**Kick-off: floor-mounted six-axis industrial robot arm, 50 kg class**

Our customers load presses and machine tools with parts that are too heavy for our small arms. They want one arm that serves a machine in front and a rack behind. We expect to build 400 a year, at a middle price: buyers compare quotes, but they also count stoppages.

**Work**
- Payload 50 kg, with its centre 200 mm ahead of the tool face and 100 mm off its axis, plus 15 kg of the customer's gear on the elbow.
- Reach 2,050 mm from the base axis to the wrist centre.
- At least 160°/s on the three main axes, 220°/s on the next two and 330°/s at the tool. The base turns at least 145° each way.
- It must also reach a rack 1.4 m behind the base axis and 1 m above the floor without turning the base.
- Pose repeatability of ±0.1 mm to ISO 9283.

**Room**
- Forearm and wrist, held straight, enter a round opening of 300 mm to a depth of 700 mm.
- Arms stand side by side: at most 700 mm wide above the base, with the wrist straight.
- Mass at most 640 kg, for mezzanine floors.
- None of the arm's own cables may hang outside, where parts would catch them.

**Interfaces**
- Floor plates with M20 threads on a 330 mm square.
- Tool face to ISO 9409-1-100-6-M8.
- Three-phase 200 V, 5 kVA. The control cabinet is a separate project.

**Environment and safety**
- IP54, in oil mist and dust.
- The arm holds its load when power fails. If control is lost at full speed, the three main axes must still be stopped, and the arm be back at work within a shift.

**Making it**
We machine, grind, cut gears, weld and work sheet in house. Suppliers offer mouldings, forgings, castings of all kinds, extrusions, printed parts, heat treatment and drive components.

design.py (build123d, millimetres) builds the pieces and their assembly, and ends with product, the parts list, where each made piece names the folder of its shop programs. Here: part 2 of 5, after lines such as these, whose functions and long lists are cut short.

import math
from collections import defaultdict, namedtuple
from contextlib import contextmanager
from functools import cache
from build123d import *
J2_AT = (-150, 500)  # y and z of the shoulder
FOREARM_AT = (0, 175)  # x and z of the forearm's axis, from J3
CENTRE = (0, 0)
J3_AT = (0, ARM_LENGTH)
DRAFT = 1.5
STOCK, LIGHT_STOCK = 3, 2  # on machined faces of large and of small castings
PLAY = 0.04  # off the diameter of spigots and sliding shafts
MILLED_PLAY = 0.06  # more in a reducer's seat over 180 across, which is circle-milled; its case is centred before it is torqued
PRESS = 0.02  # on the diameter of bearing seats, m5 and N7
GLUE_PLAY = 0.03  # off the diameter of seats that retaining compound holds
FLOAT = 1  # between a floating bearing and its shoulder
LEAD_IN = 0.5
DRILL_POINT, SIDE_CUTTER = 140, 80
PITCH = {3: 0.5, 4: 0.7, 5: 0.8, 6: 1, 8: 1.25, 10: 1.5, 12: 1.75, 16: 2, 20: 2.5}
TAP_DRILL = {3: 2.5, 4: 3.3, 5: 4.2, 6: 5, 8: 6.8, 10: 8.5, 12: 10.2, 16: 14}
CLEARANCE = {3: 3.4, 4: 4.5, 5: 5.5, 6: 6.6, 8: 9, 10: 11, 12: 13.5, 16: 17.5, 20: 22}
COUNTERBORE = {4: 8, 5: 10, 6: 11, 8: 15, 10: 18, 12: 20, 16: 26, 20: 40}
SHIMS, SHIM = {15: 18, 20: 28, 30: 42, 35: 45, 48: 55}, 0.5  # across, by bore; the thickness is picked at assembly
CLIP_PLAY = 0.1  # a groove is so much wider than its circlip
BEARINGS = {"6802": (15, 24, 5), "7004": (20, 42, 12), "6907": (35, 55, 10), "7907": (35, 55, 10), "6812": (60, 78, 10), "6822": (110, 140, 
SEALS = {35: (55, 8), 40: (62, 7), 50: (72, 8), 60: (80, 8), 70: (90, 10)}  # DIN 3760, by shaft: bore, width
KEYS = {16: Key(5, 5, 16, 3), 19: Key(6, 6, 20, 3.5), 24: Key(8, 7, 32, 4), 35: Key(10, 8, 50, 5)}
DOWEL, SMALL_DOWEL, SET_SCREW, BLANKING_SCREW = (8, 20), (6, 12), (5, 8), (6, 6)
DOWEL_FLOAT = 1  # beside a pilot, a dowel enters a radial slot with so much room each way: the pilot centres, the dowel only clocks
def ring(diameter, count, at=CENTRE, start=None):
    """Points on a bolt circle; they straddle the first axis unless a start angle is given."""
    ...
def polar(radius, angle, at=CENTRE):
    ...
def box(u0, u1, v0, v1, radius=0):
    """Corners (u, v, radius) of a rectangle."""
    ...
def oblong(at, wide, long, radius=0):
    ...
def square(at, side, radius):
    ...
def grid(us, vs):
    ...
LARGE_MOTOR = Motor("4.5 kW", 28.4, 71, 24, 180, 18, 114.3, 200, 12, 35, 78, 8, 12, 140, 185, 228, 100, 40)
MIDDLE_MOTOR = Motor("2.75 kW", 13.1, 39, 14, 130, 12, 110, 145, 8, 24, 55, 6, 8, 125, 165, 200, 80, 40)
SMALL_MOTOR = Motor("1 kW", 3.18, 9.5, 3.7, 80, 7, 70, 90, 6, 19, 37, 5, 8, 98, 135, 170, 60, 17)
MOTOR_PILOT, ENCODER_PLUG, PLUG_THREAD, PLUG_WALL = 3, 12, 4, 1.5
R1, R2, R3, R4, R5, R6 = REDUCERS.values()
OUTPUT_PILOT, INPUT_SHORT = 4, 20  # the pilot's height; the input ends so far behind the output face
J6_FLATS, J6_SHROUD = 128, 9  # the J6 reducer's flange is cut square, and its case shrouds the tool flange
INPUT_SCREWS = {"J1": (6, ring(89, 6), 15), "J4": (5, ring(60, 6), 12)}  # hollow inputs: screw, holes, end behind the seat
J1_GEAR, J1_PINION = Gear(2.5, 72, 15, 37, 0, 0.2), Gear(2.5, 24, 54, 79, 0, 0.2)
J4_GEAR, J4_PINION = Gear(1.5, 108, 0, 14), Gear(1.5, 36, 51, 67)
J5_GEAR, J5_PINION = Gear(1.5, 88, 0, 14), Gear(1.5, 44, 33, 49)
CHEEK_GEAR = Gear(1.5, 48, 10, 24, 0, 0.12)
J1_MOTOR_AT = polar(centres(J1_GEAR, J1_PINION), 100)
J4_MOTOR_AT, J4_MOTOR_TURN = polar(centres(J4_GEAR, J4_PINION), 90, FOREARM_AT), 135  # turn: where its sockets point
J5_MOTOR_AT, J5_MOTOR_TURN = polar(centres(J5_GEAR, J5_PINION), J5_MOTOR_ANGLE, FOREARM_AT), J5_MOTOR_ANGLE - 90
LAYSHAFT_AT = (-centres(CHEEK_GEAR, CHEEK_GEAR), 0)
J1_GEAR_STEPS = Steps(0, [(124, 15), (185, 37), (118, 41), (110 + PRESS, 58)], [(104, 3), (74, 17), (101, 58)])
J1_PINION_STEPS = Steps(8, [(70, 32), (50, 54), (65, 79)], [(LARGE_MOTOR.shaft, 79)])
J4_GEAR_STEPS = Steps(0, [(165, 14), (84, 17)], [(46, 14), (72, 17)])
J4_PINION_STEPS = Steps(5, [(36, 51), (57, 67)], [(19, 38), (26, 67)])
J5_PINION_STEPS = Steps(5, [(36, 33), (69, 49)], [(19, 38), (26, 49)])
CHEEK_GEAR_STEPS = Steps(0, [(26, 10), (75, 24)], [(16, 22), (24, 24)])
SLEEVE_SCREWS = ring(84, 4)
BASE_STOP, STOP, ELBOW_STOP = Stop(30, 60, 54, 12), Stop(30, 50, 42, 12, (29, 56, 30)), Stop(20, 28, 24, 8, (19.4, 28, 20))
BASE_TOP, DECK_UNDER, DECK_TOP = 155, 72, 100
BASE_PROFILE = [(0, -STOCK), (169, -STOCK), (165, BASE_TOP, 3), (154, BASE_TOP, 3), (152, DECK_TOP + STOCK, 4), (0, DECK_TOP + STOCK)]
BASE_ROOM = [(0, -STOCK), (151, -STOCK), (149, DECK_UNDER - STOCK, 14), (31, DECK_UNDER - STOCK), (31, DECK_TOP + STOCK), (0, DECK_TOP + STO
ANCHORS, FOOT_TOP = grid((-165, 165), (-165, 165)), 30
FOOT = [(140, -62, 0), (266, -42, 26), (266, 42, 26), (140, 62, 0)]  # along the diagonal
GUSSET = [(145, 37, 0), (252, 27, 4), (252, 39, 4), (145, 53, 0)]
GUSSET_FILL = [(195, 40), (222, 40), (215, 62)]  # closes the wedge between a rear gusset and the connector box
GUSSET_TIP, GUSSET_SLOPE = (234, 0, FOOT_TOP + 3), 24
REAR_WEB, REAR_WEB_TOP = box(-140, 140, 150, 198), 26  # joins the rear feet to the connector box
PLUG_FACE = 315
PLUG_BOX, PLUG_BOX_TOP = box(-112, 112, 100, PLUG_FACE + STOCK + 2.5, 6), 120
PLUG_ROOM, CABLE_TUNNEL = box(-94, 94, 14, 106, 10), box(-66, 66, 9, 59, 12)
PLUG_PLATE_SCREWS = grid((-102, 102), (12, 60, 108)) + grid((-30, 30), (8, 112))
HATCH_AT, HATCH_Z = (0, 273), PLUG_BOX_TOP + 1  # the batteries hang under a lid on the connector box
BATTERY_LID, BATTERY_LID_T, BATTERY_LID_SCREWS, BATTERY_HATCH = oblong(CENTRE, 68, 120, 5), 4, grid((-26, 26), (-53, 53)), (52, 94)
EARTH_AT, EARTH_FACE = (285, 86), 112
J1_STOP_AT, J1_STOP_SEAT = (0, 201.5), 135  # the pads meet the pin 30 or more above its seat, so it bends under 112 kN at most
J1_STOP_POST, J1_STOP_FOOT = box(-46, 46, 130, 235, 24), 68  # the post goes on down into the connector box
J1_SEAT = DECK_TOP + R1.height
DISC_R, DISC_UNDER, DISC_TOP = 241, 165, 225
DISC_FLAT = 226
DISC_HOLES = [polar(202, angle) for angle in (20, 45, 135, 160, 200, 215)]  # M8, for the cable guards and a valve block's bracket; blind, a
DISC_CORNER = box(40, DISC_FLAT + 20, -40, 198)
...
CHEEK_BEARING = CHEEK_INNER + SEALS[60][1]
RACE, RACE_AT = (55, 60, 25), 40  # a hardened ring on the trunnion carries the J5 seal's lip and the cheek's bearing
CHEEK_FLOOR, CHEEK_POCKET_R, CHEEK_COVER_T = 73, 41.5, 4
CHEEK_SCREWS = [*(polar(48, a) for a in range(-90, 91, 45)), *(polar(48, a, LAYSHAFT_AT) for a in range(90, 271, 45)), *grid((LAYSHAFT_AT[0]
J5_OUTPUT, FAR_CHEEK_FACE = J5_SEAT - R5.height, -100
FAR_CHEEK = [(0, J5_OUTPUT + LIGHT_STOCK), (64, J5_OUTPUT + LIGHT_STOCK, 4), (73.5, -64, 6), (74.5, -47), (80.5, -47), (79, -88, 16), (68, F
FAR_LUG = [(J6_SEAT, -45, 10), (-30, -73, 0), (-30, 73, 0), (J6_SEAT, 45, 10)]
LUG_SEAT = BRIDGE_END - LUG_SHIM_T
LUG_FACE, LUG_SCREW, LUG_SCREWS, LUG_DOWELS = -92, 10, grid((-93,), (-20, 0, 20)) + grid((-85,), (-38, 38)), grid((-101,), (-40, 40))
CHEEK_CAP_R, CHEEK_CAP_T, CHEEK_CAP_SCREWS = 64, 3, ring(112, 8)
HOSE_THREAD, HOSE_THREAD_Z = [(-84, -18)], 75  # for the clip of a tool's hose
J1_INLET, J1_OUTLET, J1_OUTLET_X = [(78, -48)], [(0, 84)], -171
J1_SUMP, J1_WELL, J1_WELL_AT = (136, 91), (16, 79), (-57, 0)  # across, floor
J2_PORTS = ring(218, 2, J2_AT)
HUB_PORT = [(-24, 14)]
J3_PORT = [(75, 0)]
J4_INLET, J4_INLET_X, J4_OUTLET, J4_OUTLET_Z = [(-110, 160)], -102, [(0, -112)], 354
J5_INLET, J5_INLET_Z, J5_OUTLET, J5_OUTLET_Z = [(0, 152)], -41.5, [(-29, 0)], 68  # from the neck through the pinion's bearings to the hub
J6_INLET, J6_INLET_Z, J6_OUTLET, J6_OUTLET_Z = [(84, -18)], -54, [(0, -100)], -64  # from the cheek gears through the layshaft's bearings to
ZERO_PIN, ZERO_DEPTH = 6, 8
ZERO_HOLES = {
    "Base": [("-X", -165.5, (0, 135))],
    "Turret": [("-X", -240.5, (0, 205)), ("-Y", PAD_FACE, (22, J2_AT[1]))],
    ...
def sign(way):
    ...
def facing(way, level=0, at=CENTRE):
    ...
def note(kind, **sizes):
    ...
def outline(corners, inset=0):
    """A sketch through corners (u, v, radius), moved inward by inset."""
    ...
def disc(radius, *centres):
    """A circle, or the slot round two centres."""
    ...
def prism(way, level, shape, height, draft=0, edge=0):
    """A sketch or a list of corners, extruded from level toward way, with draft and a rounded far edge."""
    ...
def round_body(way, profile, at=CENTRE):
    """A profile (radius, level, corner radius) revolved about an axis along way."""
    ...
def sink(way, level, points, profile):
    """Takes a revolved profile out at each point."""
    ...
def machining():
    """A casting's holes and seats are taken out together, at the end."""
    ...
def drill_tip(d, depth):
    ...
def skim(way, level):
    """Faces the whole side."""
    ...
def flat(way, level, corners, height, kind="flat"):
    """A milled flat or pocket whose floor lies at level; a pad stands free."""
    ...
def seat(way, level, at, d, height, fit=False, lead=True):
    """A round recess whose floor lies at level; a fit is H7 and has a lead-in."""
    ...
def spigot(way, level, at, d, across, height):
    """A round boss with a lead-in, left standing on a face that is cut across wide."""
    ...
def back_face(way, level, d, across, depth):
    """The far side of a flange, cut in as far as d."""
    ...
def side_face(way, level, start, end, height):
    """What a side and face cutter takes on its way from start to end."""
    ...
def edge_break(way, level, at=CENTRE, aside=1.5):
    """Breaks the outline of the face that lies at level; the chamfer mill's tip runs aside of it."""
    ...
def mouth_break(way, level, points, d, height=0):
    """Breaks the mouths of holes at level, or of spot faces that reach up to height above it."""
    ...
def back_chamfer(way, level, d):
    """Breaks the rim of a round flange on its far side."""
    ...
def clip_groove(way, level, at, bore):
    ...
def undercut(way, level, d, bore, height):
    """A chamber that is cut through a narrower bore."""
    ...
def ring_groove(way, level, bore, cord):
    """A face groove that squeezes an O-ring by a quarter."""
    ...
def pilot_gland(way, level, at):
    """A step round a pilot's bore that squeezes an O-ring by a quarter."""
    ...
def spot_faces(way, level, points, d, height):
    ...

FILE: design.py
def drilled(way, level, points, d, depth, reamed=False, **route):
    note("ream" if reamed else "drill", way=way, level=level, points=points, d=d, depth=depth, **route)
    end = [(d / 2, -depth), (d / 2 - 0.1, -depth), *drill_tip(d - 0.2, depth + 1)] if reamed else drill_tip(d, depth)
    sink(way, level, points, [(0, 0), (d / 2, 0), *end])


def zero_holes(piece):
    for way, level, at in ZERO_HOLES[piece]:
        drilled(way, level, [at], ZERO_PIN, ZERO_DEPTH, jig_reamed=True)


def dowel_hole(way, level, points, size=DOWEL, spare=0):
    drilled(way, level, points, size[0], size[1] / 2 + spare, reamed=True)


def dowel_slot(way, level, points, size, pilot=CENTRE, depth=None):
    """H7 wide, and pointing at the pilot's axis, or at the other dowel of a pair."""
    depth = depth or size[1] / 2 + 1
    for at in points:
        angle = math.degrees(math.atan2(at[1] - pilot[1], at[0] - pilot[0]))
        ends = [polar(side * DOWEL_FLOAT, angle, at) for side in (-1, 1)]
        note("dowel slot", way=way, level=level, points=ends, d=size[0], depth=depth)
        add(prism(way, level - sign(way) * depth, disc(size[0] / 2, *ends), depth + STOCK + 1), mode=Mode.SUBTRACT)


def tapped(way, level, points, size, depth, pitch=None, drill_depth=None):
    core = size - pitch if pitch else TAP_DRILL[size]
    pitch = pitch or PITCH[size]
    drill_depth = drill_depth or depth + math.ceil(2 * pitch)
    note("tap", way=way, level=level, points=points, d=size, pitch=pitch, core=core, depth=depth, drill_depth=drill_depth)
    sink(way, level, points, [(0, 0), (size / 2, 0), (size / 2, -depth), (core / 2, -depth), *drill_tip(core, drill_depth)])


def grease_ports(way, level, points, depth, thread=10):
    """M10 x 1 for DIN 908 plugs."""
    spot_faces(way, level, points, 16, 8)
    tapped(way, level, points, 10, thread, 1, depth)


def end_of(steps):
    return steps.outside[-1][1]


def stepped(start, steps, side, first=True):
    """One side of a turned profile, with its outer corners chamfered; side is 1 outside and -1 in a bore."""
    points = []
    for k, (d, end) in enumerate(steps):
        begin = steps[k - 1][1] if k else start
        for z, way, other in ((begin, 1, k - 1), (end, -1, k + 1)):
            beside = 0 <= other < len(steps)
            drop = side * (d - steps[other][0]) / 2 if beside else 9 * (first or way < 0)
            is_groove = beside and other and steps[other][1] - steps[other - 1][1] < 2
            corner = [(d / 2 - side * LEAD_IN, z), (d / 2, z + way * LEAD_IN)] if drop > 1.6 and not is_groove else [(d / 2, z)]
            points += corner[::way]
    return points


def turned(steps, head=()):
    """Revolves a stepped piece about z; head is the rim of a bevel gear at its start."""
    outside = [*head, *stepped(head[-1][1] if head else steps.start, steps.outside, 1, not head)]
    inside = stepped(steps.start, steps.inside, -1) or [(0, steps.start), (0, outside[-1][1])]
    note("turned", outside=outside, inside=inside)
    with BuildSketch(Plane.XZ) as section:
        Polygon(*outside, *inside[::-1], align=None)
    revolve(section.sketch, Axis.Z)


def half_tooth(radius, module, teeth, shift, backlash):
    """Half the angle, in degrees, that a 20 degree involute tooth takes up at a radius."""
    pressure, pitch_radius = math.radians(20), module * teeth / 2
    roll = math.acos(min(1, pitch_radius * math.cos(pressure) / radius))
    thickness = module * (math.pi / 2 + 2 * shift * math.tan(pressure)) - backlash
    return math.degrees(thickness / 2 / pitch_radius + math.tan(pressure) - pressure - math.tan(roll) + roll)


def flank(gear, low, high, backlash, count=5):
    """(radius, half angle) up a flank, from low to high modules about the pitch circle."""
    radii = [gear.module * (gear.teeth / 2 + gear.shift + low + (high - low) * k / (count - 1)) for k in range(count)]
    return [(r, half_tooth(r, gear.module, gear.teeth, gear.shift, backlash)) for r in radii]


def hobbed(gear, span=None):
    """Cuts the gaps of a spur gear or spline; a tooth stands on +x."""
    start, end = span or (gear.start, gear.end)
    note("hob", gear=gear, start=start, end=end)
    sides = [[polar(r, side * (180 / gear.teeth - half)) for r, half in flank(gear, -1.25, 1.05, gear.backlash, 7)] for side in (1, -1)]
    with BuildSketch() as gap:
        with BuildLine():
            for side in sides:
                Spline(*side)
            Line(sides[0][0], sides[1][0])
            Polyline(sides[0][-1], (sides[0][-1][0] + gear.module, 0), sides[1][-1])
        make_face()
    with BuildSketch(Plane.XY.offset(start)) as gaps:
        with PolarLocations(0, gear.teeth, 180 / gear.teeth):
            add(gap.sketch)
    extrude(gaps.sketch, end - start, mode=Mode.SUBTRACT)


def broached_spline(spline, steps):
    side = flank(spline, -1.1, 1.15, -spline.backlash, 9)
    groove = [(r, -half) for r, half in side] + side[::-1]
    corners = [polar(r, 360 * k / spline.teeth + half) for k in range(spline.teeth) for r, half in groove]
    note("spline", corners=corners, start=steps.start, end=end_of(steps))
    add(prism("+Z", steps.start, corners, end_of(steps) - steps.start), mode=Mode.SUBTRACT)


def broached_keyway(steps):
    """On +x, through the first bore."""
    bore, end = steps.inside[0]
    key = KEYS[bore]
    reach = bore / 2 + key.height - key.sunk + 0.3
    note("keyway", width=key.width, reach=reach, start=steps.start, end=end)
    add(prism("+Z", steps.start, box(0, reach, -key.width / 2, key.width / 2), end - steps.start), mode=Mode.SUBTRACT)


def key_seat(shaft, middle):
    """On +x of a shaft."""
    key = KEYS[shaft]
    ends = [(0, middle + side * (key.length - key.width) / 2) for side in (-1, 1)]
    note("key seat", way="+X", level=shaft / 2 - key.sunk, points=ends, d=key.width, height=key.sunk)
    add(prism("+X", shaft / 2 - key.sunk, disc(key.width / 2, *ends), key.height), mode=Mode.SUBTRACT)


def cone_distance(mitre):
    return mitre.module * mitre.teeth / math.sqrt(2)


def mitre_rim(mitre):
    """Face cone and back cone of a 45 degree bevel gear whose apex is the origin."""
    tip, heel = [((cone_distance(mitre) + h) / math.sqrt(2), (cone_distance(mitre) - h) / math.sqrt(2)) for h in (mitre.module, -1.8 * mitre.module)]
    return [(tip[0] * mitre.front / tip[1], mitre.front), tip, heel]


def mitre_flank(mitre, height, side=1):
    """A point of the gap on +x, at the back cone, height modules above the pitch cone. Flanks run straight to the apex."""
    radius, teeth = cone_distance(mitre) + height * mitre.module, mitre.teeth * math.sqrt(2)
    angle = (180 / teeth - half_tooth(radius, mitre.module, teeth, 0, mitre.backlash)) * math.sqrt(2)
    return Vector(*polar(radius / math.sqrt(2), side * angle), (2 * cone_distance(mitre) - radius) / math.sqrt(2))


def mitre_teeth(mitre):
    """Cuts the gaps of a bevel gear; a tooth stands on +x."""
    note("mitre", way="-Z", level=mitre.front, mitre=mitre)
    pitch_line, sections = Vector(1, 0, 1).normalized(), []
    for distance in (0.55 * cone_distance(mitre), 1.1 * cone_distance(mitre)):
        rays = [[mitre_flank(mitre, -1.25 + 0.4 * k, side) for k in range(7)] for side in (1, -1)]
        left, right = [[ray * (distance / ray.dot(pitch_line)) for ray in side] for side in rays]
        sections.append(Wire([Edge.make_spline(left), Edge.make_line(left[-1], right[-1]), Edge.make_spline(right[::-1]), Edge.make_line(right[0], left[0])]))
    gap = Solid.make_loft(sections, ruled=True)
    with PolarLocations(0, mitre.teeth, 180 / mitre.teeth):
        add(gap, mode=Mode.SUBTRACT)


def rounded(corners, radius):
    """A path through corners in space, bent at radius."""
    points = [Vector(corner) for corner in corners]
    edges, start = [], points[0]
    for before, corner, after in zip(points, points[1:], points[2:]):
        a, b = (corner - before).normalized(), (after - corner).normalized()
        reach = radius * math.tan(math.radians(a.get_angle(b)) / 2)
        edges += [Edge.make_line(start, corner - a * reach), Edge.make_tangent_arc(corner - a * reach, a, corner + b * reach)]
        start = corner + b * reach
    return Wire([*edges, Edge.make_line(start, points[-1])])


def facet(a, b, c):
    """The plane through three points that run anticlockwise as seen from outside."""
    return Plane(a, z_dir=(Vector(b) - Vector(a)).cross(Vector(c) - Vector(a)))


def moved(points, at):
    return [(u + at[0], v + at[1]) for u, v in points]


def motor_holes(motor, at=CENTRE, turn=0):
    return ring(motor.circle, 4, at, turn + 45)


def reducer_seat(way, level, at, reducer, thread):
    """Pilot bore and tapped ring for a reducer's case."""
    seat(way, level - sign(way) * (reducer.sunk + 1), at, reducer.spigot + MILLED_PLAY * (reducer.spigot > 180), reducer.sunk + 1, fit=True)
    tapped(way, level, moved(reducer.holes, at), reducer.screw, thread)


def output_dowel(reducer, at=CENTRE):
    """Place and size of the dowel that clocks a link on its reducer."""
    return [polar(math.hypot(*reducer.threads[0]), 0, at)], DOWEL if reducer.out_screw > 6 else SMALL_DOWEL


def output_seat(way, level, at, reducer, wall):
    """Pilot recess, bolt holes and dowel slot for a reducer's output."""
    seat(way, level - sign(way) * (OUTPUT_PILOT + 1), at, reducer.pilot, OUTPUT_PILOT + 1, fit=True)
    drilled(way, level, moved(reducer.threads, at), CLEARANCE[reducer.out_screw], wall + 1)
    dowel_slot(way, level, *output_dowel(reducer, at), at)


def motor_seat(way, level, at, motor, thread):
    seat(way, level - sign(way) * (MOTOR_PILOT + 1), at, motor.pilot, MOTOR_PILOT + 1, fit=True)
    tapped(way, level, motor_holes(motor, at), motor.screw, thread)


def clamp_at(clamp, out=0):
    """The middle of a harness clamp's bend, or a place further out on its foot."""
    return polar(clamp.side + out, clamp.foot, clamp.at)


def clamp_screws(clamp):
    return [polar(v, clamp.foot + 90, clamp_at(clamp, u)) for u, v in CLAMP_SCREWS]


def past(clamp, distance):
    """A point of the trunk's straight line through a clamp; + leads away from the base."""
    return clamp.seat + sign(clamp.way) * CLAMP_RISE, *polar(distance, clamp.foot - 90, clamp.at)


def hose_corners():
    (low, high), (first, last) = HOSE_CLAMPS, HOSE_LEADS
    return [past(low, 0), past(low, first), *HOSE_CORNERS, past(high, last), past(high, 0)]


def riser_corners():
    return [(*RISER_FOOT, CAP_Z), (*RISER_FOOT, RISER_KNEE), past(RISER_CLAMP, -RISER_LEAD), past(RISER_CLAMP, 0)]


def on_riser(z):
    """The point of the riser's long straight at a height."""
    low, high = map(Vector, riser_corners()[1:3])
    return low + (high - low) * ((z - low.Z) / (high.Z - low.Z))


def along_trunk(corners, d, bore=0):
    """A rod or a tube."""
    with BuildPart() as rod:
        with BuildSketch(Plane(corners[0], z_dir=Vector(corners[1]) - Vector(corners[0]))) as section:
            Circle(d / 2)
            if bore:
                Circle(bore / 2, mode=Mode.SUBTRACT)
        sweep(section.sketch, rounded(corners, TRUNK_BEND))
    return rod.part


# ================================================================ castings
# Each has its outer body with machining stock, the room that its cores leave, and the machined piece.
@cache
def base_body():
    slope = Plane(GUSSET_TIP, z_dir=(math.tan(math.radians(GUSSET_SLOPE)), 0, 1))
    with BuildPart() as fill:
        add(prism("+Z", REAR_WEB_TOP - 4, GUSSET_FILL, 40, DRAFT))
        split(bisect_by=slope, keep=Keep.BOTTOM)
    with BuildPart() as foot:
        add(prism("+Z", FOOT_TOP - 4, GUSSET, 60, DRAFT))
        split(bisect_by=slope, keep=Keep.BOTTOM)
        mirror(about=Plane.XZ)
        add(prism("+Z", -STOCK, FOOT, FOOT_TOP + STOCK + 1.5, DRAFT, 3))
        fillet(foot.edges(Select.NEW).filter_by(lambda e: e.center().X > 150), 2)
    with BuildPart() as body:
        add(fill.part.rotate(Axis.Z, 45))
        mirror(about=Plane.YZ)
        with PolarLocations(0, 4, 45):
            add(foot.part)
        add(prism("+Z", -STOCK, PLUG_BOX, PLUG_BOX_TOP + STOCK, DRAFT, 2))
        add(prism("+Z", -STOCK, REAR_WEB, REAR_WEB_TOP + STOCK, DRAFT))
        add(prism("+Z", -STOCK, oblong((EARTH_FACE - 4, EARTH_AT[0]), 8, 14, 2), EARTH_AT[1] + 7 + STOCK))
        add(prism("+Z", -STOCK, oblong((EARTH_FACE - 4, EARTH_AT[0]), 13, 19, 4), EARTH_AT[1] - 7 + STOCK, DRAFT))
        add(prism("+Z", PLUG_BOX_TOP - 5, J1_STOP_POST, J1_STOP_SEAT - PLUG_BOX_TOP + 5 + LIGHT_STOCK, DRAFT))
        add(prism("+Z", PLUG_BOX_TOP - 5, oblong(HATCH_AT, 124, 72, 7), HATCH_Z + STOCK - PLUG_BOX_TOP + 5, DRAFT))
        add(prism("+Z", -STOCK, box(J1_OUTLET_X - 5, -150, -16, 16, 5), DECK_TOP, DRAFT))
        Cylinder(158, 400, mode=Mode.SUBTRACT)
        add(round_body("+Z", BASE_PROFILE))
    return body.part


@cache
def base_room():
    with BuildPart() as room:
        add(round_body("+Z", BASE_ROOM))
        add(prism("-Y", PLUG_FACE + 10, PLUG_ROOM, 155, edge=8))
        add(prism("-Z", PLUG_BOX_TOP, J1_STOP_POST, PLUG_BOX_TOP - J1_STOP_FOOT, edge=8) - Solid.make_cylinder(158, BASE_TOP), mode=Mode.SUBTRACT)
        add(prism("+Y", 100, CABLE_TUNNEL, 110))
    return room.part


def make_base():
    with BuildPart() as base, machining():
        add(base_body())
        add(base_room(), mode=Mode.SUBTRACT)
        skim("-Z", 0)
        edge_break("-Z", 0)
        seat("-Z", DECK_UNDER, CENTRE, 102, STOCK + 1)
        pilot_gland("-Z", DECK_UNDER, CENTRE)
        spot_faces("-Z", DECK_UNDER, R1.threads, COUNTERBORE[16], STOCK + 1)
        tapped("-Z", DECK_UNDER, SLEEVE_SCREWS, 5, 11)
        seat("+Z", DECK_TOP, CENTRE, R1.output + 8, STOCK + 1)
        output_seat("+Z", DECK_TOP, CENTRE, R1, DECK_TOP - DECK_UNDER)
        seat("+Z", J1_SUMP[1], CENTRE, J1_SUMP[0], DECK_TOP - OUTPUT_PILOT - 1 - J1_SUMP[1])
        seat("+Z", DECK_UNDER - 1, CENTRE, 70, J1_SUMP[1] - DECK_UNDER + 1, fit=True)
        spot_faces("+Z", J1_WELL[1], [J1_WELL_AT], J1_WELL[0], J1_SUMP[1] - J1_WELL[1])
        spot_faces("+Z", FOOT_TOP, ANCHORS, COUNTERBORE[20], 4)
        drilled("+Z", FOOT_TOP, ANCHORS, CLEARANCE[20], FOOT_TOP)
        seat("+Z", J1_STOP_SEAT, J1_STOP_AT, BASE_STOP.d + 16, STOCK)
        seat("+Z", J1_STOP_SEAT - BASE_STOP.sunk, J1_STOP_AT, BASE_STOP.d, BASE_STOP.sunk, fit=True)
        flat("+Z", HATCH_Z, oblong(HATCH_AT, 150, 74, 11), STOCK + 1)
        flat("+Z", PLUG_ROOM[2][1] - 1, oblong(HATCH_AT, *BATTERY_HATCH[::-1], 11), HATCH_Z - PLUG_ROOM[2][1] + 1)
        tapped("+Z", HATCH_Z, moved([at[::-1] for at in BATTERY_LID_SCREWS], HATCH_AT), 4, 8)
        side_face("+Z", -0.5, *grid((-150, 150), (PLUG_FACE + SIDE_CUTTER / 2,)), PLUG_BOX_TOP + 5)
        side_face("+Z", 60, *grid((J1_OUTLET_X - SIDE_CUTTER / 2,), (-35, 35)), DECK_TOP - 60)
        edge_break("+Z", PLUG_BOX_TOP)
        edge_break("+Z", HATCH_Z, aside=0.5)
        mouth_break("+Z", FOOT_TOP, ANCHORS, COUNTERBORE[20], LIGHT_STOCK)
        mouth_break("+Z", J1_STOP_SEAT, [J1_STOP_AT], BASE_STOP.d + 16, LIGHT_STOCK)
        tapped("-X", J1_OUTLET_X, J1_OUTLET, 10, 10, 1, J1_WELL_AT[0] - J1_OUTLET_X - 6)
        tapped("+Y", PLUG_FACE, PLUG_PLATE_SCREWS, 5, 11.5)
        tapped("+X", EARTH_FACE, [EARTH_AT], 5, 9.5)
        zero_holes("Base")
    return base.part


@cache
def turret_body():
    with BuildSketch() as plan:
        Circle(DISC_R)
        add(outline(DISC_CORNER))
        split(bisect_by=Plane.YZ.offset(DISC_FLAT + STOCK + 1), keep=Keep.BOTTOM)
        fillet(plan.vertices().filter_by(lambda v: v.X > 0), 12)
    with BuildPart() as body:
        add(prism("+Z", DISC_UNDER, plan.sketch, DISC_TOP - DISC_UNDER, DRAFT, 9))
        add(prism("+Z", DISC_TOP - 5, disc(GEAR_CASE_R, CENTRE), GEAR_CASE_TOP + STOCK - DISC_TOP + 5, DRAFT, 8))
        fillet(body.edges(Select.NEW), 8)
        add(prism("+Z", DISC_TOP - 12, square(J1_MOTOR_AT, LARGE_MOTOR.frame + 5, 28), J1_MOTOR_SEAT + STOCK - DISC_TOP + 12, DRAFT))
        add(prism("+Z", DISC_TOP - 5, STOP_FOOT_PAD, J1_MOTOR_SEAT + STOCK - DISC_TOP + 5, DRAFT))
        add(round_body("+X", DRUM_PROFILE, J2_AT))
        for corners, start, end in COLUMN:
            add(prism("+X", start, corners, end - start, edge=4))
        add(prism("+Z", J2_AT[1], REAR_STOP_PAD, REAR_STOP_PAD_HEIGHT, DRAFT))
        add(prism("+Z", WINDOW_Z, outline(J2_CABLE_WINDOW, -8), WINDOW_BOSS))
        add(along_trunk([on_riser(z) for z in RISER_BOSS_Z], RISER_BOSS))
        add(prism("-Y", BUTTRESS_Y[1], BUTTRESS, BUTTRESS_Y[1] - BUTTRESS_Y[0], edge=6))
        fillet(body.edges().filter_by(GeomType.LINE).filter_by_position(Axis.Z, DISC_TOP - 0.01, DISC_TOP + 0.01).filter_by(lambda e: e.center().Y < -112 and math.hypot(e.center().X, e.center().Y) < 215), 3)
    return body.part


@cache
def turret_room():
    with BuildPart() as room:
        add(round_body("+Z", TURRET_UNDERSIDE))
        add(prism("+Z", DISC_UNDER, J1_STOP_LUG, 40), mode=Mode.SUBTRACT)
        add(round_body("+Z", [(0, 198), (33, 198), (39, 214, 8), (39, J1_MOTOR_SEAT + STOCK), (0, J1_MOTOR_SEAT + STOCK)], J1_MOTOR_AT))
        add(prism("+Z", DISC_UNDER, disc(STOP_WINDOW_R, *moved(STOP_WINDOW, STOP_WINDOW_AT)), DISC_TOP - DISC_UNDER))
        add(round_body("+X", DRUM_ROOM, J2_AT))
        add(prism("+X", J2_LID_SEAT - STOCK, COLUMN_POCKET, 172, edge=14))
        add(prism("+Z", 335, J2_CABLE_WINDOW, 125))
        add(along_trunk([on_riser(RISER_BOSS_Z[0] - 20), *riser_corners()[2:]], HOSE_CHANNEL))
    return room.part

def make_turret():
    _, bearing, width = BEARINGS["6822"]
    with BuildPart() as turret, machining():
        add(turret_body())
        add(turret_room(), mode=Mode.SUBTRACT)
        seat("-Z", J1_SEAT, CENTRE, R1.across + 4, STOCK + 1)
        reducer_seat("-Z", J1_SEAT, CENTRE, R1, 19)
        seat("-Z", J1_BEARING_Z, CENTRE, bearing + 12, STOCK)
        seat("-Z", J1_BEARING_Z + width + 3, CENTRE, bearing, width + 3, fit=True)
        seat("-Z", SLEEVE_SEAL_Z, CENTRE, *SEALS[70], fit=True)
        seat("-Z", GEAR_CASE_TOP + STOCK + 1, CENTRE, CAP_D, GEAR_CASE_TOP + STOCK + 1 - SLEEVE_SEAL_Z)
        flat("+Z", J1_MOTOR_SEAT, box(68, 122, 16, 84, 11), STOCK + 1)
        flat("+Z", J1_MOTOR_SEAT, square(J1_MOTOR_AT, LARGE_MOTOR.frame + 4, 11), STOCK + 1, "pad")
        motor_seat("+Z", J1_MOTOR_SEAT, J1_MOTOR_AT, LARGE_MOTOR, 21)
        seat("+Z", J1_SEAL_Z, J1_MOTOR_AT, SEALS[70][0], J1_MOTOR_SEAT - MOTOR_PILOT - 1 - J1_SEAL_Z, fit=True)
        grease_ports("+Z", GEAR_CASE_TOP, J1_INLET, 38)
        edge_break("+Z", J1_MOTOR_SEAT)
        seat("+X", J2_SEAT, J2_AT, R2.across + 7, STOCK + 1)
        reducer_seat("+X", J2_SEAT, J2_AT, R2, 23)
        seat("+X", J2_SEAT - R2.sunk - 1 - SEALS[50][1], J2_AT, *SEALS[50], fit=True)
        flat("+X", -6, box(REAR_STOP_Y, REAR_STOP_Y + 56, 480, 670, 11), 60)
        flat("+X", DISC_FLAT, box(-100, 215, DISC_UNDER - 8, DISC_TOP + 8, 11), STOCK + 2)
        tapped("+X", DISC_FLAT, BRACKET_SCREWS, 10, 15)
        seat("-X", J2_LID_SEAT, J2_AT, 2 * DRUM_PROFILE[1][0] + 4, STOCK + 1)
        tapped("-X", J2_LID_SEAT, J2_LID_SCREWS, 6, 12)
        seat("-X", J2_MOTOR_SEAT, J2_AT, 244, STOCK + 1)
        motor_seat("-X", J2_MOTOR_SEAT, J2_AT, LARGE_MOTOR, 21)
        grease_ports("-X", J2_MOTOR_SEAT, J2_PORTS, 36)
        spot_faces("-X", J2_MOTOR_SEAT, clamp_screws(RISER_CLAMP), SPACER_FACE, STOCK + 1)
        tapped("-X", J2_MOTOR_SEAT, clamp_screws(RISER_CLAMP), 5, 10)
        edge_break("-X", J2_LID_SEAT)
        edge_break("+X", DISC_FLAT)
        tapped("+Y", REAR_STOP_Y, REAR_STOP_SCREWS, 16, 28)
        tapped("-Y", PAD_FACE, PAD_SCREW, 5, 9.5)
        tapped("+Z", DISC_TOP, DISC_HOLES, 8, 18)
        tapped("+Z", DISC_TOP, moved(STOP_HATCH_SCREWS, STOP_WINDOW_AT), 6, 14)
        zero_holes("Turret")
    return turret.part


def even(rows, count=40):
    """Rows at even steps, on curves that pass through the given ones and never overshoot them."""
    steps = [math.hypot(b[0] - a[0], max(abs(v - u) for u, v in zip(a[1:], b[1:]))) for a, b in zip(rows, rows[1:])]
    rates = [[(v - u) / h for u, v in zip(a, b)] for a, b, h in zip(rows, rows[1:], steps)]
    slopes = [rates[0], *([2 * p * q / (p + q) if p * q > 0 else 0 for p, q in zip(a, b)] for a, b in zip(rates, rates[1:])), rates[-1]]
    for i in range(count):
        s, k = i * sum(steps) / (count - 1), 0
        while k < len(steps) - 1 and s > steps[k]:
            s, k = s - steps[k], k + 1
        t, h = s / steps[k], steps[k]
        yield [(1 + 2 * t) * (1 - t) ** 2 * a + t * (1 - t) ** 2 * h * p + t * t * (3 - 2 * t) * b + t * t * (t - 1) * h * q for a, b, p, q in zip(rows[k], rows[k + 1], slopes[k], slopes[k + 1])]


def arm_shank(rows, edge):
    """A loft through box sections with round corners, drafted both ways from the parting at y = 0."""
    lean = math.tan(math.radians(ARM_DRAFT))
    with BuildPart() as shank:
        for z, inner, outer, front, rear in even(rows):
            with BuildSketch(Plane.XY.offset(z)):
                add(outline([(inner - lean * front, front, edge), (outer + lean * front, front, edge), (outer, 0), (outer - lean * rear, rear, edge), (inner + lean * rear, rear, edge), (inner, 0)]))
        loft()
    return shank.part


def pad_holes(y, z):
    return grid((y - ARM_PAD_SPAN / 2, y + ARM_PAD_SPAN / 2), (z,))


def arm_pad(x, y, z):
    roof = prism("+Z", z - 30, [(x - 30, -70), (x + 1.5, -70), (x + STOCK, 0), (x + 1.5, 70), (x - 30, 70)], 60)
    return prism("+X", x - 27, disc(20, *pad_holes(y, z)), 32, 16) & roof


def stop_boss(pin, face, recess, at):
    """The boss of a stop pin, on its rib."""
    return prism("+X", face, disc(1.3 * pin.d, at), recess + pin.sunk + 8, 5, 4) + prism("+X", face, oblong((0, at[1]), 2 * J2_HUB[1][0], STOP_RIB), pin.sunk, 2, 3)


@cache
def lower_arm_body():
    with BuildPart() as body:
        add(arm_shank(ARM_ROWS, ARM_EDGE))
        add(prism("+X", 215, ARM_STEP, 50).rotate(Axis((215, 0, 0), (0, 0, 1)), DRAFT), mode=Mode.SUBTRACT)
        add([round_body("+X", J2_HUB), round_body("+X", J3_HUB, J3_AT)])
        add([arm_pad(*place) for place in ARM_PADS])
        add(prism("-Y", -100, disc(14, (J2_PORT[0] - 44, J2_PORT[1]), J2_PORT), LIGHT_STOCK - J2_PORT_Y - 100, 3, 6))
        add(prism("+Z", ARM_EYE_Z - 30, disc(EYE_BOSS / 2 + 2, ARM_EYE), 30 + LIGHT_STOCK, 3))
    return body.part


@cache
def lower_arm_room():
    with BuildPart() as room:
        add(arm_shank(ARM_ROOM_ROWS, 6))
        for way, level in ARM_ROOM_ENDS.items():
            split(bisect_by=facing(way, level), keep=Keep.BOTTOM)
        add(prism("+X", 190, HOSE_ROOM, 35, edge=8))
        add([stop_boss(*stop) for stop in ARM_STOPS], mode=Mode.SUBTRACT)
        add([round_body("+X", [(0, floor), (radius, floor, 4), (radius + 1, mouth), (0, mouth)], at) for at, radius, floor, mouth in HUB_ROOMS])
        add(along_trunk(hose_corners(), HOSE_CHANNEL))
        add(along_trunk([past(HOSE_CLAMPS[1], y) for y in (-CLAMP_WIDTH / 2, TIES[1] / 2)], TIE_ROOM))
    return room.part


@cache
def lower_arm_casting():
    with BuildPart() as casting:
        add(lower_arm_body())
        add(lower_arm_room(), mode=Mode.SUBTRACT)
    return casting.part


def make_lower_arm():
    with BuildPart() as arm, machining():
        add(lower_arm_casting())
        for at, reducer, face, floor in ((CENTRE, R2, J2_OUTPUT, J2_HUB_FLOOR), (J3_AT, R3, J3_OUTPUT, J3_HUB_FLOOR)):
            seat("-X", face, at, reducer.output + 8, STOCK + 1)
            output_seat("-X", face, at, reducer, floor + STOCK - face)
            spot_faces("+X", floor, moved(reducer.threads, at), COUNTERBORE[reducer.out_screw], STOCK + 2)
            grease_ports("+X", floor, moved(HUB_PORT, at), floor - face)
        for pin, face, recess, at in ARM_STOPS:
            seat("-X", face + recess, at, pin.buffer[1] + 4, recess + STOCK)
            seat("-X", face + recess + pin.sunk, at, pin.d, pin.sunk, fit=True)
        for at, radius, end in ((CENTRE, 126, J2_HUB_END), (J3_AT, 96, J3_HUB_END)):
            seat("+X", end, at, 2 * radius, STOCK + 1)
        for clamp in HOSE_CLAMPS:
            seat("+X", clamp.seat, clamp_at(clamp, CLAMP_FOOT / 2), 56, STOCK + 1)
            tapped("+X", clamp.seat, clamp_screws(clamp), 5, 7.5)
        flat("+X", ARM_EYE[0] - EYE_COLLAR / 2, box(-EYE_BOSS, EYE_BOSS, ARM_EYE_Z, ARM_EYE_Z + 44, 11), EYE_BOSS + 4)
        tapped("+Z", ARM_EYE_Z, [ARM_EYE], 16, EYE_THREAD)
        for x, y, z in ARM_PADS:
            spot_faces("+X", x, pad_holes(y, z), 15, STOCK + 1)
            mouth_break("+X", x, pad_holes(y, z), 15, STOCK)
            tapped("+X", x, pad_holes(y, z), 8, 10)
        side_face("+X", J2_PORT_SPAN[0], *grid((J2_PORT_Y - SIDE_CUTTER / 2,), J2_PORT_PASS), J2_PORT_SPAN[1] - J2_PORT_SPAN[0])
        edge_break("+X", J2_HUB_END)
        edge_break("+X", J3_HUB_END, J3_AT)
        tapped("-Y", J2_PORT_Y, [J2_PORT], 12, 23)  # for a dress pack's bracket, kept shut by a screw
        tapped("-Y", HUB_THREAD_Y, HUB_THREAD, 5, 9.5)
        zero_holes("Lower arm")
    return arm.part


@cache
def elbow_housing_body():
    front = -J4_SEAT + STOCK
    with BuildPart() as body:
        add(prism("-Y", 0, GEAR_BOX, front - 5, DRAFT, 5))
        split(bisect_by=facet(*GEAR_BOX_FACET), keep=Keep.BOTTOM)
        add(prism("-Y", 0, disc(BARREL_R + 3.5, FOREARM_AT), front, DRAFT))
        add(prism("-Y", 0, ELBOW_WEB, ELBOW_WEB_DEPTH, DRAFT, 12))
        add(prism("-Y", 0, BRIDGE, BRIDGE_DEPTH, DRAFT, 5))
        add(prism("-Y", 0, outline(REAR_FLANGE, -1), -GEAR_WALL - 6, DRAFT, 5))
        for corners, start, end in ELBOW_BOSSES:
            add(prism("-Y", start, corners, start - end, DRAFT, 2))
        at, radius, end = PINION_ROOMS[1]
        add(prism("-Y", WRIST_MOTOR_SEAT, disc(radius + 9, at), WRIST_MOTOR_SEAT - end + 8, DRAFT, 6))
        for floor, tilt in NOTCH_FLOORS:
            add(prism("-Y", 70, ARM_NOTCH, 70 - floor, edge=20).rotate(Axis.X, tilt), mode=Mode.SUBTRACT)
        add(prism("-Y", 0, J3_FRONT_STOP, -J3_FRONT_STOP_Y, DRAFT, 4))
        add(prism("+Y", 0, J3_REAR_STOP, J3_REAR_STOP_Y + STOCK, DRAFT, 4))
        add(prism("+X", J3_LID_SEAT - STOCK, disc(J3_DRUM_R, CENTRE), J3_SEAT - J3_LID_SEAT + 2 * STOCK))
        fillet(body.edges(Select.NEW).filter_by(lambda e: e.center().X < 15), 3)
        add(prism("+Y", J3_DRUM_ROOM_R, disc(EYE_BOSS / 2 + 3, ELBOW_EYE), ELBOW_EYE_Y + LIGHT_STOCK - J3_DRUM_ROOM_R, 4))
        add(prism("-Y", -90, BARREL_RIB, 50, DRAFT) & prism("+X", -20, BARREL_RIB_SIDE, 44))
        add(prism("+X", J3_LID_SEAT - STOCK, J3_RIDGE, 216) & prism("-Z", 0, J3_RIDGE_END, 140))
    return body.part


@cache
def elbow_housing_room():
    floor = WRIST_MOTOR_SEAT - 4
    with BuildPart() as room:
        add(prism("-Y", 0, BAY, -floor, 0.5, 3))
        for at in (J4_MOTOR_AT, J5_MOTOR_AT, FOREARM_AT):
            add(prism("+Y", floor - 1, disc(51, at), 7), mode=Mode.SUBTRACT)
        add(along_trunk(DUCT, TRUNK_WAY))
        add(round_body("+Y", GEAR_ROOM, FOREARM_AT))
        for at, radius, end in PINION_ROOMS:
            add(prism("-Y", GEAR_WALL - 0.5, disc(radius, at), GEAR_WALL - 0.5 - end, edge=2))
        for at in (J4_MOTOR_AT, J5_MOTOR_AT, FOREARM_AT):
            add(prism("-Y", floor + 10, disc(32, at), floor + 12 - GEAR_WALL))
        add(round_body("+X", [(0, J3_LID_SEAT - STOCK), (J3_DRUM_ROOM_R, J3_LID_SEAT - STOCK), (J3_DRUM_ROOM_R, J3_MOTOR_SEAT - STOCK, 8), (26, J3_MOTOR_SEAT - STOCK), (26, 26), (88, 26, 3), (88, J3_SEAT + STOCK), (0, J3_SEAT + STOCK)]))
        add(prism("+X", J3_LID_SEAT - STOCK, J3_RIDGE_ROOM, 185, edge=5))
        add(prism("+Z", 50, J3_CABLE_WAY, 120))
    return room.part


def make_elbow_housing():
    with BuildPart() as housing, machining():
        add(elbow_housing_body())
        add(elbow_housing_room(), mode=Mode.SUBTRACT)
        skim("-Y", J4_SEAT)
        reducer_seat("-Y", J4_SEAT, FOREARM_AT, R4, 15)
        tapped("-Y", GEAR_BOX_FACE, FACE_THREAD, 6, 10)
        tapped("-Y", GEAR_BOX_FACE, EDGE_THREADS, 5, 7.5)
        side_face("-Y", CHIN_SPAN[0], *grid(CHIN_PASS, (CHIN_Z - SIDE_CUTTER / 2,)), CHIN_SPAN[0] - CHIN_SPAN[1])
        mouth_break("-Y", GEAR_BOX_FACE, FACE_THREAD, 6)
        mouth_break("-Y", GEAR_BOX_FACE, EDGE_THREADS, 5)
        edge_break("-Y", J4_SEAT)
        skim("+X", J3_PLATE_X)
        tapped("+X", J3_PLATE_X, J3_PLATE_SCREWS, 8, 18)
        seat("+X", J3_SEAT, CENTRE, R3.across + 7, 70)
        reducer_seat("+X", J3_SEAT, CENTRE, R3, 20)
        seat("+X", J3_SEAT - R3.sunk - 1 - SEALS[40][1], CENTRE, *SEALS[40], fit=True)
        edge_break("+X", J3_PLATE_X)
        edge_break("+X", J3_SEAT)
        skim("-X", J3_LID_SEAT)
        edge_break("-X", J3_LID_SEAT)
        tapped("-X", J3_LID_SEAT, J3_LID_SCREWS, 5, 12)
        seat("-X", J3_MOTOR_SEAT, CENTRE, 166, STOCK + 1)
        motor_seat("-X", J3_MOTOR_SEAT, CENTRE, MIDDLE_MOTOR, 16)
        tapped("-X", J3_MOTOR_SEAT, J3_PORT, 10, 10, 1, 30)
        grease_ports("-X", J4_INLET_X, J4_INLET, 42)
        flat("+Y", BAY_RIM, box(-180, 55, 113, 380, 11), STOCK + 1)
        flat("+Y", BAY_RIM, box(20, 100, 137, 380, 11), STOCK + 1)
        flat("+Y", J3_REAR_STOP_Y, J3_REAR_STOP_FLAT, STOCK + 1)
        tapped("+Y", BAY_RIM, REAR_COVER_SCREWS, 5, 13)
        for at, turn in ((J4_MOTOR_AT, J4_MOTOR_TURN), (J5_MOTOR_AT, J5_MOTOR_TURN), (FOREARM_AT, 0)):
            seat("+Y", WRIST_MOTOR_SEAT, at, 106, STOCK)
            pilot_gland("+Y", WRIST_MOTOR_SEAT, at)
            seat("+Y", GEAR_WALL - 2, at, SMALL_MOTOR.pilot, WRIST_MOTOR_SEAT - GEAR_WALL + 2, fit=True, lead=False)
            tapped("+Y", WRIST_MOTOR_SEAT, motor_holes(SMALL_MOTOR, at, turn), SMALL_MOTOR.screw, 15)
        seat("+Y", ELBOW_EYE_Y, ELBOW_EYE, EYE_BOSS + 6, STOCK)
        tapped("+Y", ELBOW_EYE_Y, [ELBOW_EYE], 16, EYE_THREAD)
        mouth_break("+Y", ELBOW_EYE_Y, [ELBOW_EYE], 16)
        edge_break("+Y", ELBOW_EYE_Y)
        edge_break("+Y", BAY_RIM)
        grease_ports("+Z", J4_OUTLET_Z, J4_OUTLET, 44)
        tapped("-Z", CHIN_Z, CHIN_SCREW, 8, 22)
        zero_holes("Elbow housing")
    return housing.part


def square_flange(way, start, end):
    """The flange between forearm and wrist."""
    return prism(way, start, WRIST_SQUARE, abs(end - start), edge=3)


@cache
def forearm_body():
    with BuildPart() as body:
        add(round_body("+Z", FOREARM_PROFILE))
        add(square_flange("-Z", WRIST_JOINT + 7, WRIST_FLANGE))
        for at in FOREARM_PADS:
            add(prism("+X", 44, oblong(at, 52, 64, 13), FOREARM_PAD_X - 42.4, 14, 2))
    return body.part


@cache
def forearm_room():
    return round_body("+Z", FOREARM_ROOM)


def make_forearm():
    _, bore, width = BEARINGS["6907"]
    with BuildPart() as forearm, machining():
        add(forearm_body())
        add(forearm_room(), mode=Mode.SUBTRACT)
        skim("-Z", FOREARM_ROOT)
        output_seat("-Z", FOREARM_ROOT, CENTRE, R4, ROOT_FLANGE - FOREARM_ROOT)
        seat("-Z", TUBE_BEARINGS[0] + width + FLOAT, CENTRE, bore, TUBE_BEARINGS[0] + width + FLOAT - FOREARM_ROOT - OUTPUT_PILOT - 1, fit=True)
        back_face("-Z", ROOT_FLANGE, 138, 180, 6)
        back_chamfer("-Z", ROOT_FLANGE, 2 * FOREARM_PROFILE[1][0])
        edge_break("-Z", FOREARM_ROOT)
        skim("+Z", WRIST_JOINT + 5)
        spigot("+Z", WRIST_JOINT, CENTRE, WRIST_SPIGOT - PLAY, 160, 5)
        seat("+Z", TUBE_BEARINGS[1], CENTRE, bore, WRIST_JOINT + 5 - TUBE_BEARINGS[1], fit=True)
        clip_groove("+Z", TUBE_BEARINGS[1] + width, CENTRE, bore)
        ring_groove("+Z", WRIST_JOINT, *WRIST_RING)
        tapped("+Z", WRIST_JOINT, WRIST_SCREWS, 10, 20.5)
        dowel_hole("+Z", WRIST_JOINT, WRIST_DOWEL)
        edge_break("+Z", WRIST_JOINT)
        pad_threads = [hole for at in FOREARM_PADS for hole in moved(FOREARM_PAD_HOLES, at)]
        spot_faces("+X", FOREARM_PAD_X, pad_threads, 11, 2)
        tapped("+X", FOREARM_PAD_X, pad_threads, 5, 6)
        mouth_break("+X", FOREARM_PAD_X, pad_threads, 5)
        mouth_break("+X", FOREARM_PAD_X, pad_threads, 11, 2)
        zero_holes("Forearm")
    return forearm.part


@cache
def wrist_housing_body():
    with BuildPart() as body:
        add(round_body("+X", WRIST_HUB))
        add(round_body("+Y", WRIST_NECK))
        fillet(body.edges(Select.NEW), NECK_FILLET)
        add(square_flange("-Y", NECK_END + LIGHT_STOCK, NECK_FLANGE - 1.5))
    return body.part


@cache
def wrist_housing_room():
    with BuildPart() as room:
        add(round_body("+X", WRIST_HUB_ROOM))
        add(round_body("+Y", WRIST_NECK_ROOM))
    return room.part


def cross_shaft_bore(at, mouth):
    _, bore, width = BEARINGS["7004"]
    seat("+X", CHEEK_INNER, at, bore, mouth - CHEEK_INNER, fit=True)
    clip_groove("+X", CHEEK_INNER + 2 * width + SHIM - CLIP_PLAY, at, bore)


def make_wrist_housing():
    bore = BEARINGS["7907"][1]
    with BuildPart() as housing, machining():
        add(wrist_housing_body())
        add(wrist_housing_room(), mode=Mode.SUBTRACT)
        seat("-X", J5_SEAT, CENTRE, R5.across + 8, LIGHT_STOCK + 1)
        reducer_seat("-X", J5_SEAT, CENTRE, R5, 12)
        edge_break("-X", J5_SEAT)
        skim("+X", TRUNNION_END)
        spigot("+X", RACE_AT, CENTRE, RACE[0] - GLUE_PLAY, 70, TRUNNION_END - RACE_AT)
        cross_shaft_bore(CENTRE, TRUNNION_END)
        seat("+X", 28, CENTRE, 37, CHEEK_INNER - 28)
        skim("+Y", NECK_END)
        seat("+Y", NECK_END - 6, CENTRE, WRIST_SPIGOT, 6, fit=True)
        seat("+Y", NECK_BEARINGS[0], CENTRE, bore, NECK_BORE_END - NECK_BEARINGS[0], fit=True, lead=False)
        seat("+Y", NECK_BEARINGS[0] - 8, CENTRE, NECK_SHOULDER, 8)
        undercut("+Y", BEVEL_ROOM_Y, BEVEL_ROOM[0], NECK_SHOULDER, BEVEL_ROOM[1])
        clip_groove("+Y", NECK_CLIP - CLIP_PLAY, CENTRE, bore)
        drilled("+Y", NECK_END, WRIST_SCREWS, CLEARANCE[10], NECK_END - NECK_FLANGE + 2)
        dowel_slot("+Y", NECK_END, WRIST_DOWEL, DOWEL)
        back_face("+Y", NECK_FLANGE, 98, 150, 6)
        edge_break("+Y", NECK_END)
        grease_ports("+Z", J5_OUTLET_Z, J5_OUTLET, 24)
        grease_ports("-Z", J5_INLET_Z, J5_INLET, 16)
        zero_holes("Wrist housing")
    return housing.part


@cache
def wrist_fork_body():
    with BuildPart() as body:
        add(prism("-X", CHEEK_INNER, FORK_BRIDGE, CHEEK_INNER - BRIDGE_END + LIGHT_STOCK, DRAFT))
        add(round_body("+X", FORK_SWEEP), mode=Mode.SUBTRACT)
        add(prism("-X", CHEEK_INNER, disc(26, LAYSHAFT_AT), 37, 2 * DRAFT, 4))
        add(prism("+X", CHEEK_INNER, FORK_BRIDGE, 24, DRAFT, 4))
        add(prism("-Y", 0, disc(80, CENTRE), 130), mode=Mode.INTERSECT)
        add(prism("+X", CHEEK_INNER, disc(CHEEK_R, CENTRE, LAYSHAFT_AT), CHEEK_FACE + LIGHT_STOCK - CHEEK_INNER, DRAFT))
        add(prism("-X", CHEEK_FACE + LIGHT_STOCK, disc(CHEEK_POCKET_R - LIGHT_STOCK, CENTRE, LAYSHAFT_AT), CHEEK_FACE + LIGHT_STOCK - CHEEK_FLOOR - 1.6, 2, 2), mode=Mode.SUBTRACT)
        for at, radius in ((CENTRE, 32), (LAYSHAFT_AT, 17)):
            add(prism("-X", CHEEK_FLOOR + 3, disc(radius, at), CHEEK_FLOOR + 3 - CHEEK_INNER, 2), mode=Mode.SUBTRACT)
    return body.part

def make_wrist_fork():
    _, bore, width = BEARINGS["6812"]
    with BuildPart() as fork, machining():
        add(wrist_fork_body())
        skim("+X", CHEEK_FACE)
        for at in (CENTRE, LAYSHAFT_AT):
            seat("+X", CHEEK_FLOOR, at, 2 * CHEEK_POCKET_R, CHEEK_FACE - CHEEK_FLOOR)
        seat("+X", CHEEK_INNER - 1, CENTRE, bore - 10, CHEEK_FLOOR - CHEEK_INNER + 1)
        cross_shaft_bore(LAYSHAFT_AT, CHEEK_FLOOR)
        seat("+X", 10, LAYSHAFT_AT, 37, CHEEK_INNER - 10)
        tapped("+X", CHEEK_FACE, CHEEK_SCREWS, 5, 11)
        edge_break("+X", CHEEK_FACE)
        skim("-X", BRIDGE_END)
        seat("-X", CHEEK_BEARING, CENTRE, *SEALS[60], fit=True)
        seat("-X", CHEEK_BEARING + width, CENTRE, bore - PRESS, width, fit=True, lead=False)
        tapped("-X", BRIDGE_END, LUG_SCREWS, LUG_SCREW, 20.5)
        dowel_hole("-X", BRIDGE_END, LUG_DOWELS, SMALL_DOWEL)
        edge_break("-X", BRIDGE_END)
        grease_ports("-Z", J6_OUTLET_Z, J6_OUTLET, 50)
        grease_ports("-Z", J6_INLET_Z, J6_INLET, 16)
        flat("-Y", J6_SEAT, box(-84, J6_FLATS / 2 + 2.5, -84, 84, 11), 22)
        reducer_seat("-Y", J6_SEAT, CENTRE, R6, 16.5)
        seat("-Y", J6_GEAR_FLOOR, CENTRE, 38, J6_GEAR_FLOOR - J6_SEAT - R6.sunk - 1)
        spot_faces("-Y", J6_GEAR_FLOOR + 8, [CENTRE], 22, 8)
        edge_break("-Y", J6_SEAT)
        zero_holes("Wrist fork")
    return fork.part


@cache
def drive_cheek_body():
    with BuildPart() as body:
        add(prism("-X", BRIDGE_END + LIGHT_STOCK, FAR_LUG, BRIDGE_END + LIGHT_STOCK - LUG_FACE, 2, 6))
        add(prism("-X", BRIDGE_END + 5, disc(75, CENTRE), 40, 12), mode=Mode.SUBTRACT)
        add(round_body("+X", FAR_CHEEK))
    return body.part


def make_drive_cheek():
    with BuildPart() as cheek, machining():
        add(drive_cheek_body())
        skim("-X", FAR_CHEEK_FACE)
        spot_faces("-X", FAR_CHEEK_FACE + 6.5, R5.threads, COUNTERBORE[6], 6.5)
        spot_faces("-X", LUG_FACE + 10, LUG_SCREWS, COUNTERBORE[LUG_SCREW], 11)
        mouth_break("-X", LUG_FACE + 10, LUG_SCREWS, COUNTERBORE[LUG_SCREW], 10)
        tapped("-X", FAR_CHEEK_FACE, CHEEK_CAP_SCREWS, 4, 8.5)
        spigot("+X", LUG_SEAT, CENTRE, 162, 250, 18)
        seat("+X", J5_OUTPUT, CENTRE, R5.body + 4, LIGHT_STOCK + 1)
        output_seat("+X", J5_OUTPUT, CENTRE, R5, 7)
        drilled("+X", LUG_SEAT, LUG_SCREWS, CLEARANCE[LUG_SCREW], 18)
        dowel_hole("+X", LUG_SEAT, LUG_DOWELS[:1], SMALL_DOWEL, spare=1)
        dowel_slot("+X", LUG_SEAT, LUG_DOWELS[1:], SMALL_DOWEL, LUG_DOWELS[0])
        edge_break("+X", LUG_SEAT)
        spot_faces("+Z", HOSE_THREAD_Z, HOSE_THREAD, COUNTERBORE[6], 8)
        tapped("+Z", HOSE_THREAD_Z, HOSE_THREAD, 6, 10, drill_depth=16)
        zero_holes("Drive cheek")
    return cheek.part


# ================================================================ covers
def faceted(corners, rim, out, facets, wall=0):
    """A cable cover's outside, or with wall its inside."""
    with BuildPart() as hull:
        add(prism("+X", rim - LIGHT_STOCK, outline(corners, wall), out - wall - rim + LIGHT_STOCK, DRAFT))
        for points in facets:
            split(bisect_by=facet(*points).offset(-wall), keep=Keep.BOTTOM)
        fillet({e for f in hull.faces() if f.normal_at().X > 0.3 for e in f.edges()}, 3 if wall else COVER_EDGE)
    return hull.part


def cover_room(corners, rim, out, facets, bosses, post_boss):
    with BuildPart() as room:
        add(faceted(corners, rim, out, facets, COVER_WALL))
        for at in bosses:
            add(prism("-X", out, disc(9.5, at), out - rim + LIGHT_STOCK + 1, DRAFT), mode=Mode.SUBTRACT)
        add(prism("-X", out, post_boss, out - rim - POST_LENGTH + LIGHT_STOCK, DRAFT), mode=Mode.SUBTRACT)
    return room.part


@cache
def shoulder_cover_body():
    return faceted(J2_COVER, J2_PLATE_X + PLATE_T, J2_COVER_OUT, J2_FACETS)


@cache
def shoulder_cover_room():
    return cover_room(J2_COVER, J2_PLATE_X + PLATE_T, J2_COVER_OUT, J2_FACETS, J2_COVER_SCREWS, disc(13, *J2_COVER_POST))


def make_shoulder_cover():
    rim = J2_PLATE_X + PLATE_T
    with BuildPart() as cover:
        add(shoulder_cover_body())
        add(shoulder_cover_room(), mode=Mode.SUBTRACT)
        tapped("+X", J2_COVER_OUT, J2_COVER_PAD, 6, COVER_WALL + 2)
        spot_faces("+X", J2_POST_SEAT, J2_COVER_POST, COUNTERBORE[6], 7)
        drilled("+X", J2_POST_SEAT, J2_COVER_POST, CLEARANCE[6], 7)
        skim("-X", rim)
        spot_faces("-X", rim + POST_LENGTH, J2_COVER_POST, POST_FACE, STOCK + 1)
        tapped("-X", rim, J2_COVER_SCREWS, 6, 13)
    return cover.part


@cache
def elbow_cover_body():
    return faceted(J3_COVER, J3_PLATE_X + PLATE_T, J3_COVER_OUT, J3_FACETS)


@cache
def elbow_cover_room():
    return cover_room(J3_COVER, J3_PLATE_X + PLATE_T, J3_COVER_OUT, J3_FACETS, J3_COVER_SCREWS, J3_POST_BOSS)


def make_elbow_cover():
    rim = J3_PLATE_X + PLATE_T
    with BuildPart() as cover:
        add(elbow_cover_body())
        add(elbow_cover_room(), mode=Mode.SUBTRACT)
        spot_faces("+X", J3_POST_SEAT, J3_COVER_POSTS, COUNTERBORE[6], 12)
        drilled("+X", J3_POST_SEAT, J3_COVER_POSTS, CLEARANCE[6], 8)
        skim("-X", rim)
        spot_faces("-X", rim + POST_LENGTH, J3_COVER_POSTS, POST_FACE, STOCK + 1)
        tapped("-X", rim, J3_COVER_SCREWS, 6, 13)
    return cover.part


@cache
def shoulder_lid_body():
    with BuildPart() as body:
        add(round_body("+Z", J2_LID_PROFILE))
        add(prism("+Z", -LIGHT_STOCK, J2_LID_POD, J2_LID_POD_HEIGHT, 2, 8))
        fillet(body.edges(Select.NEW).filter_by(lambda e: e.center().Z > LID_FLANGE + 1), 3)
    return body.part


@cache
def shoulder_lid_room():
    with BuildPart() as room:
        add(round_body("+Z", J2_LID_ROOM))
        add(prism("+Z", -LIGHT_STOCK, outline(J2_LID_POD, COVER_WALL), J2_LID_POD_HEIGHT - COVER_WALL, 2, 4) & prism("+Z", -LIGHT_STOCK, disc(J2_LID_MOUTH, CENTRE), J2_LID_POD_HEIGHT, 2))
    return room.part


def make_shoulder_lid():
    holes = moved(J2_LID_SCREWS, (-J2_AT[0], -J2_AT[1]))
    with BuildPart() as lid:
        add(shoulder_lid_body())
        add(shoulder_lid_room(), mode=Mode.SUBTRACT)
        skim("-Z", 0)
        drilled("-Z", 0, holes, CLEARANCE[6], LID_FLANGE + 2)
        spot_faces("+Z", LID_FLANGE, holes, 12, 3)
    return lid.part


@cache
def elbow_lid_body():
    with BuildSketch() as rim:
        Circle(J3_DRUM_R)
        add(outline([(-y, z, r) for y, z, r in J3_RIDGE]))
        fillet(rim.vertices().filter_by(lambda v: v.Y < -90 and abs(math.hypot(v.X, v.Y) - J3_DRUM_R) < 0.1), 6)
    with BuildPart() as body:
        add(prism("+Z", -LIGHT_STOCK, rim.sketch, LID_FLANGE + 1.5 + LIGHT_STOCK, 2, 1.5))
        add(round_body("+Z", J3_LID_DOME))
        fillet(body.edges(Select.NEW), 2)
    return body.part


def elbow_lid_room():
    return round_body("+Z", J3_LID_ROOM)


def make_elbow_lid():
    with BuildPart() as lid:
        add(elbow_lid_body())
        add(elbow_lid_room(), mode=Mode.SUBTRACT)
        skim("-Z", 0)
        drilled("-Z", 0, J3_LID_SCREWS, CLEARANCE[5], LID_FLANGE + 2)
        spot_faces("+Z", LID_FLANGE, J3_LID_SCREWS, COUNTERBORE[5], 3)
    return lid.part


def rear_hood(wall):
    """The hood over the wrist motors, or with wall its inside."""
    with BuildPart() as hood:
        end, edge = BAY_RIM + REAR_COVER_DEPTH - wall, COVER_EDGE - 0.6 * wall
        for y, corners, inset in ((BAY_RIM - LIGHT_STOCK, BAY, wall), (end - edge, BAY_END, wall), (end, BAY_END, wall + edge)):
            with BuildSketch(facing("-Y", y)):
                add(outline(corners, inset))
        loft(ruled=True)
    return hood.part


@cache
def rear_cover_body():
    with BuildPart() as body:
        add(rear_hood(0))
        add(prism("+Y", BAY_RIM - LIGHT_STOCK, REAR_FLANGE, REAR_FLANGE_T + 2 * LIGHT_STOCK, 2))
        fillet(body.edges(Select.NEW).group_by(Axis.Y)[-1], 2)
    return body.part


def rear_cover_room():
    return rear_hood(COVER_WALL)


def make_rear_cover():
    with BuildPart() as cover:
        add(rear_cover_body())
        add(rear_cover_room(), mode=Mode.SUBTRACT)
        skim("-Y", BAY_RIM)
        drilled("-Y", BAY_RIM, REAR_COVER_SCREWS, CLEARANCE[5], REAR_FLANGE_T + 2)
        spot_faces("+Y", BAY_RIM + REAR_FLANGE_T, REAR_COVER_SCREWS, COUNTERBORE[6], 3)
    return cover.part


# ================================================================ gears and shafts
def keyed_gear(steps, gear):
    with BuildPart() as wheel:
        turned(steps)
        broached_keyway(steps)
        hobbed(gear)
    return wheel.part


def make_j1_pinion():
    return keyed_gear(J1_PINION_STEPS, J1_PINION)


def make_j4_pinion():
    return keyed_gear(J4_PINION_STEPS, J4_PINION)


def make_j5_pinion():
    return keyed_gear(J5_PINION_STEPS, J5_PINION)


@cache
def make_cheek_gear():
    return keyed_gear(CHEEK_GEAR_STEPS, CHEEK_GEAR)


def make_j1_centre_gear():
    screw, holes, _ = INPUT_SCREWS["J1"]
    (_, recess), (_, web), _ = J1_GEAR_STEPS.inside
    with BuildPart() as gear:
        turned(J1_GEAR_STEPS)
        drilled("-Z", recess, holes, CLEARANCE[screw], web - recess + 1)
        hobbed(J1_GEAR)
    return gear.part


def make_j4_gear():
    screw, holes, _ = INPUT_SCREWS["J4"]
    with BuildPart() as gear:
        turned(J4_GEAR_STEPS)
        spot_faces("-Z", screw + 0.5, holes, COUNTERBORE[screw], screw + 0.5)
        drilled("-Z", screw + 0.5, holes, CLEARANCE[screw], J4_GEAR.end - screw)
        hobbed(J4_GEAR)
    return gear.part
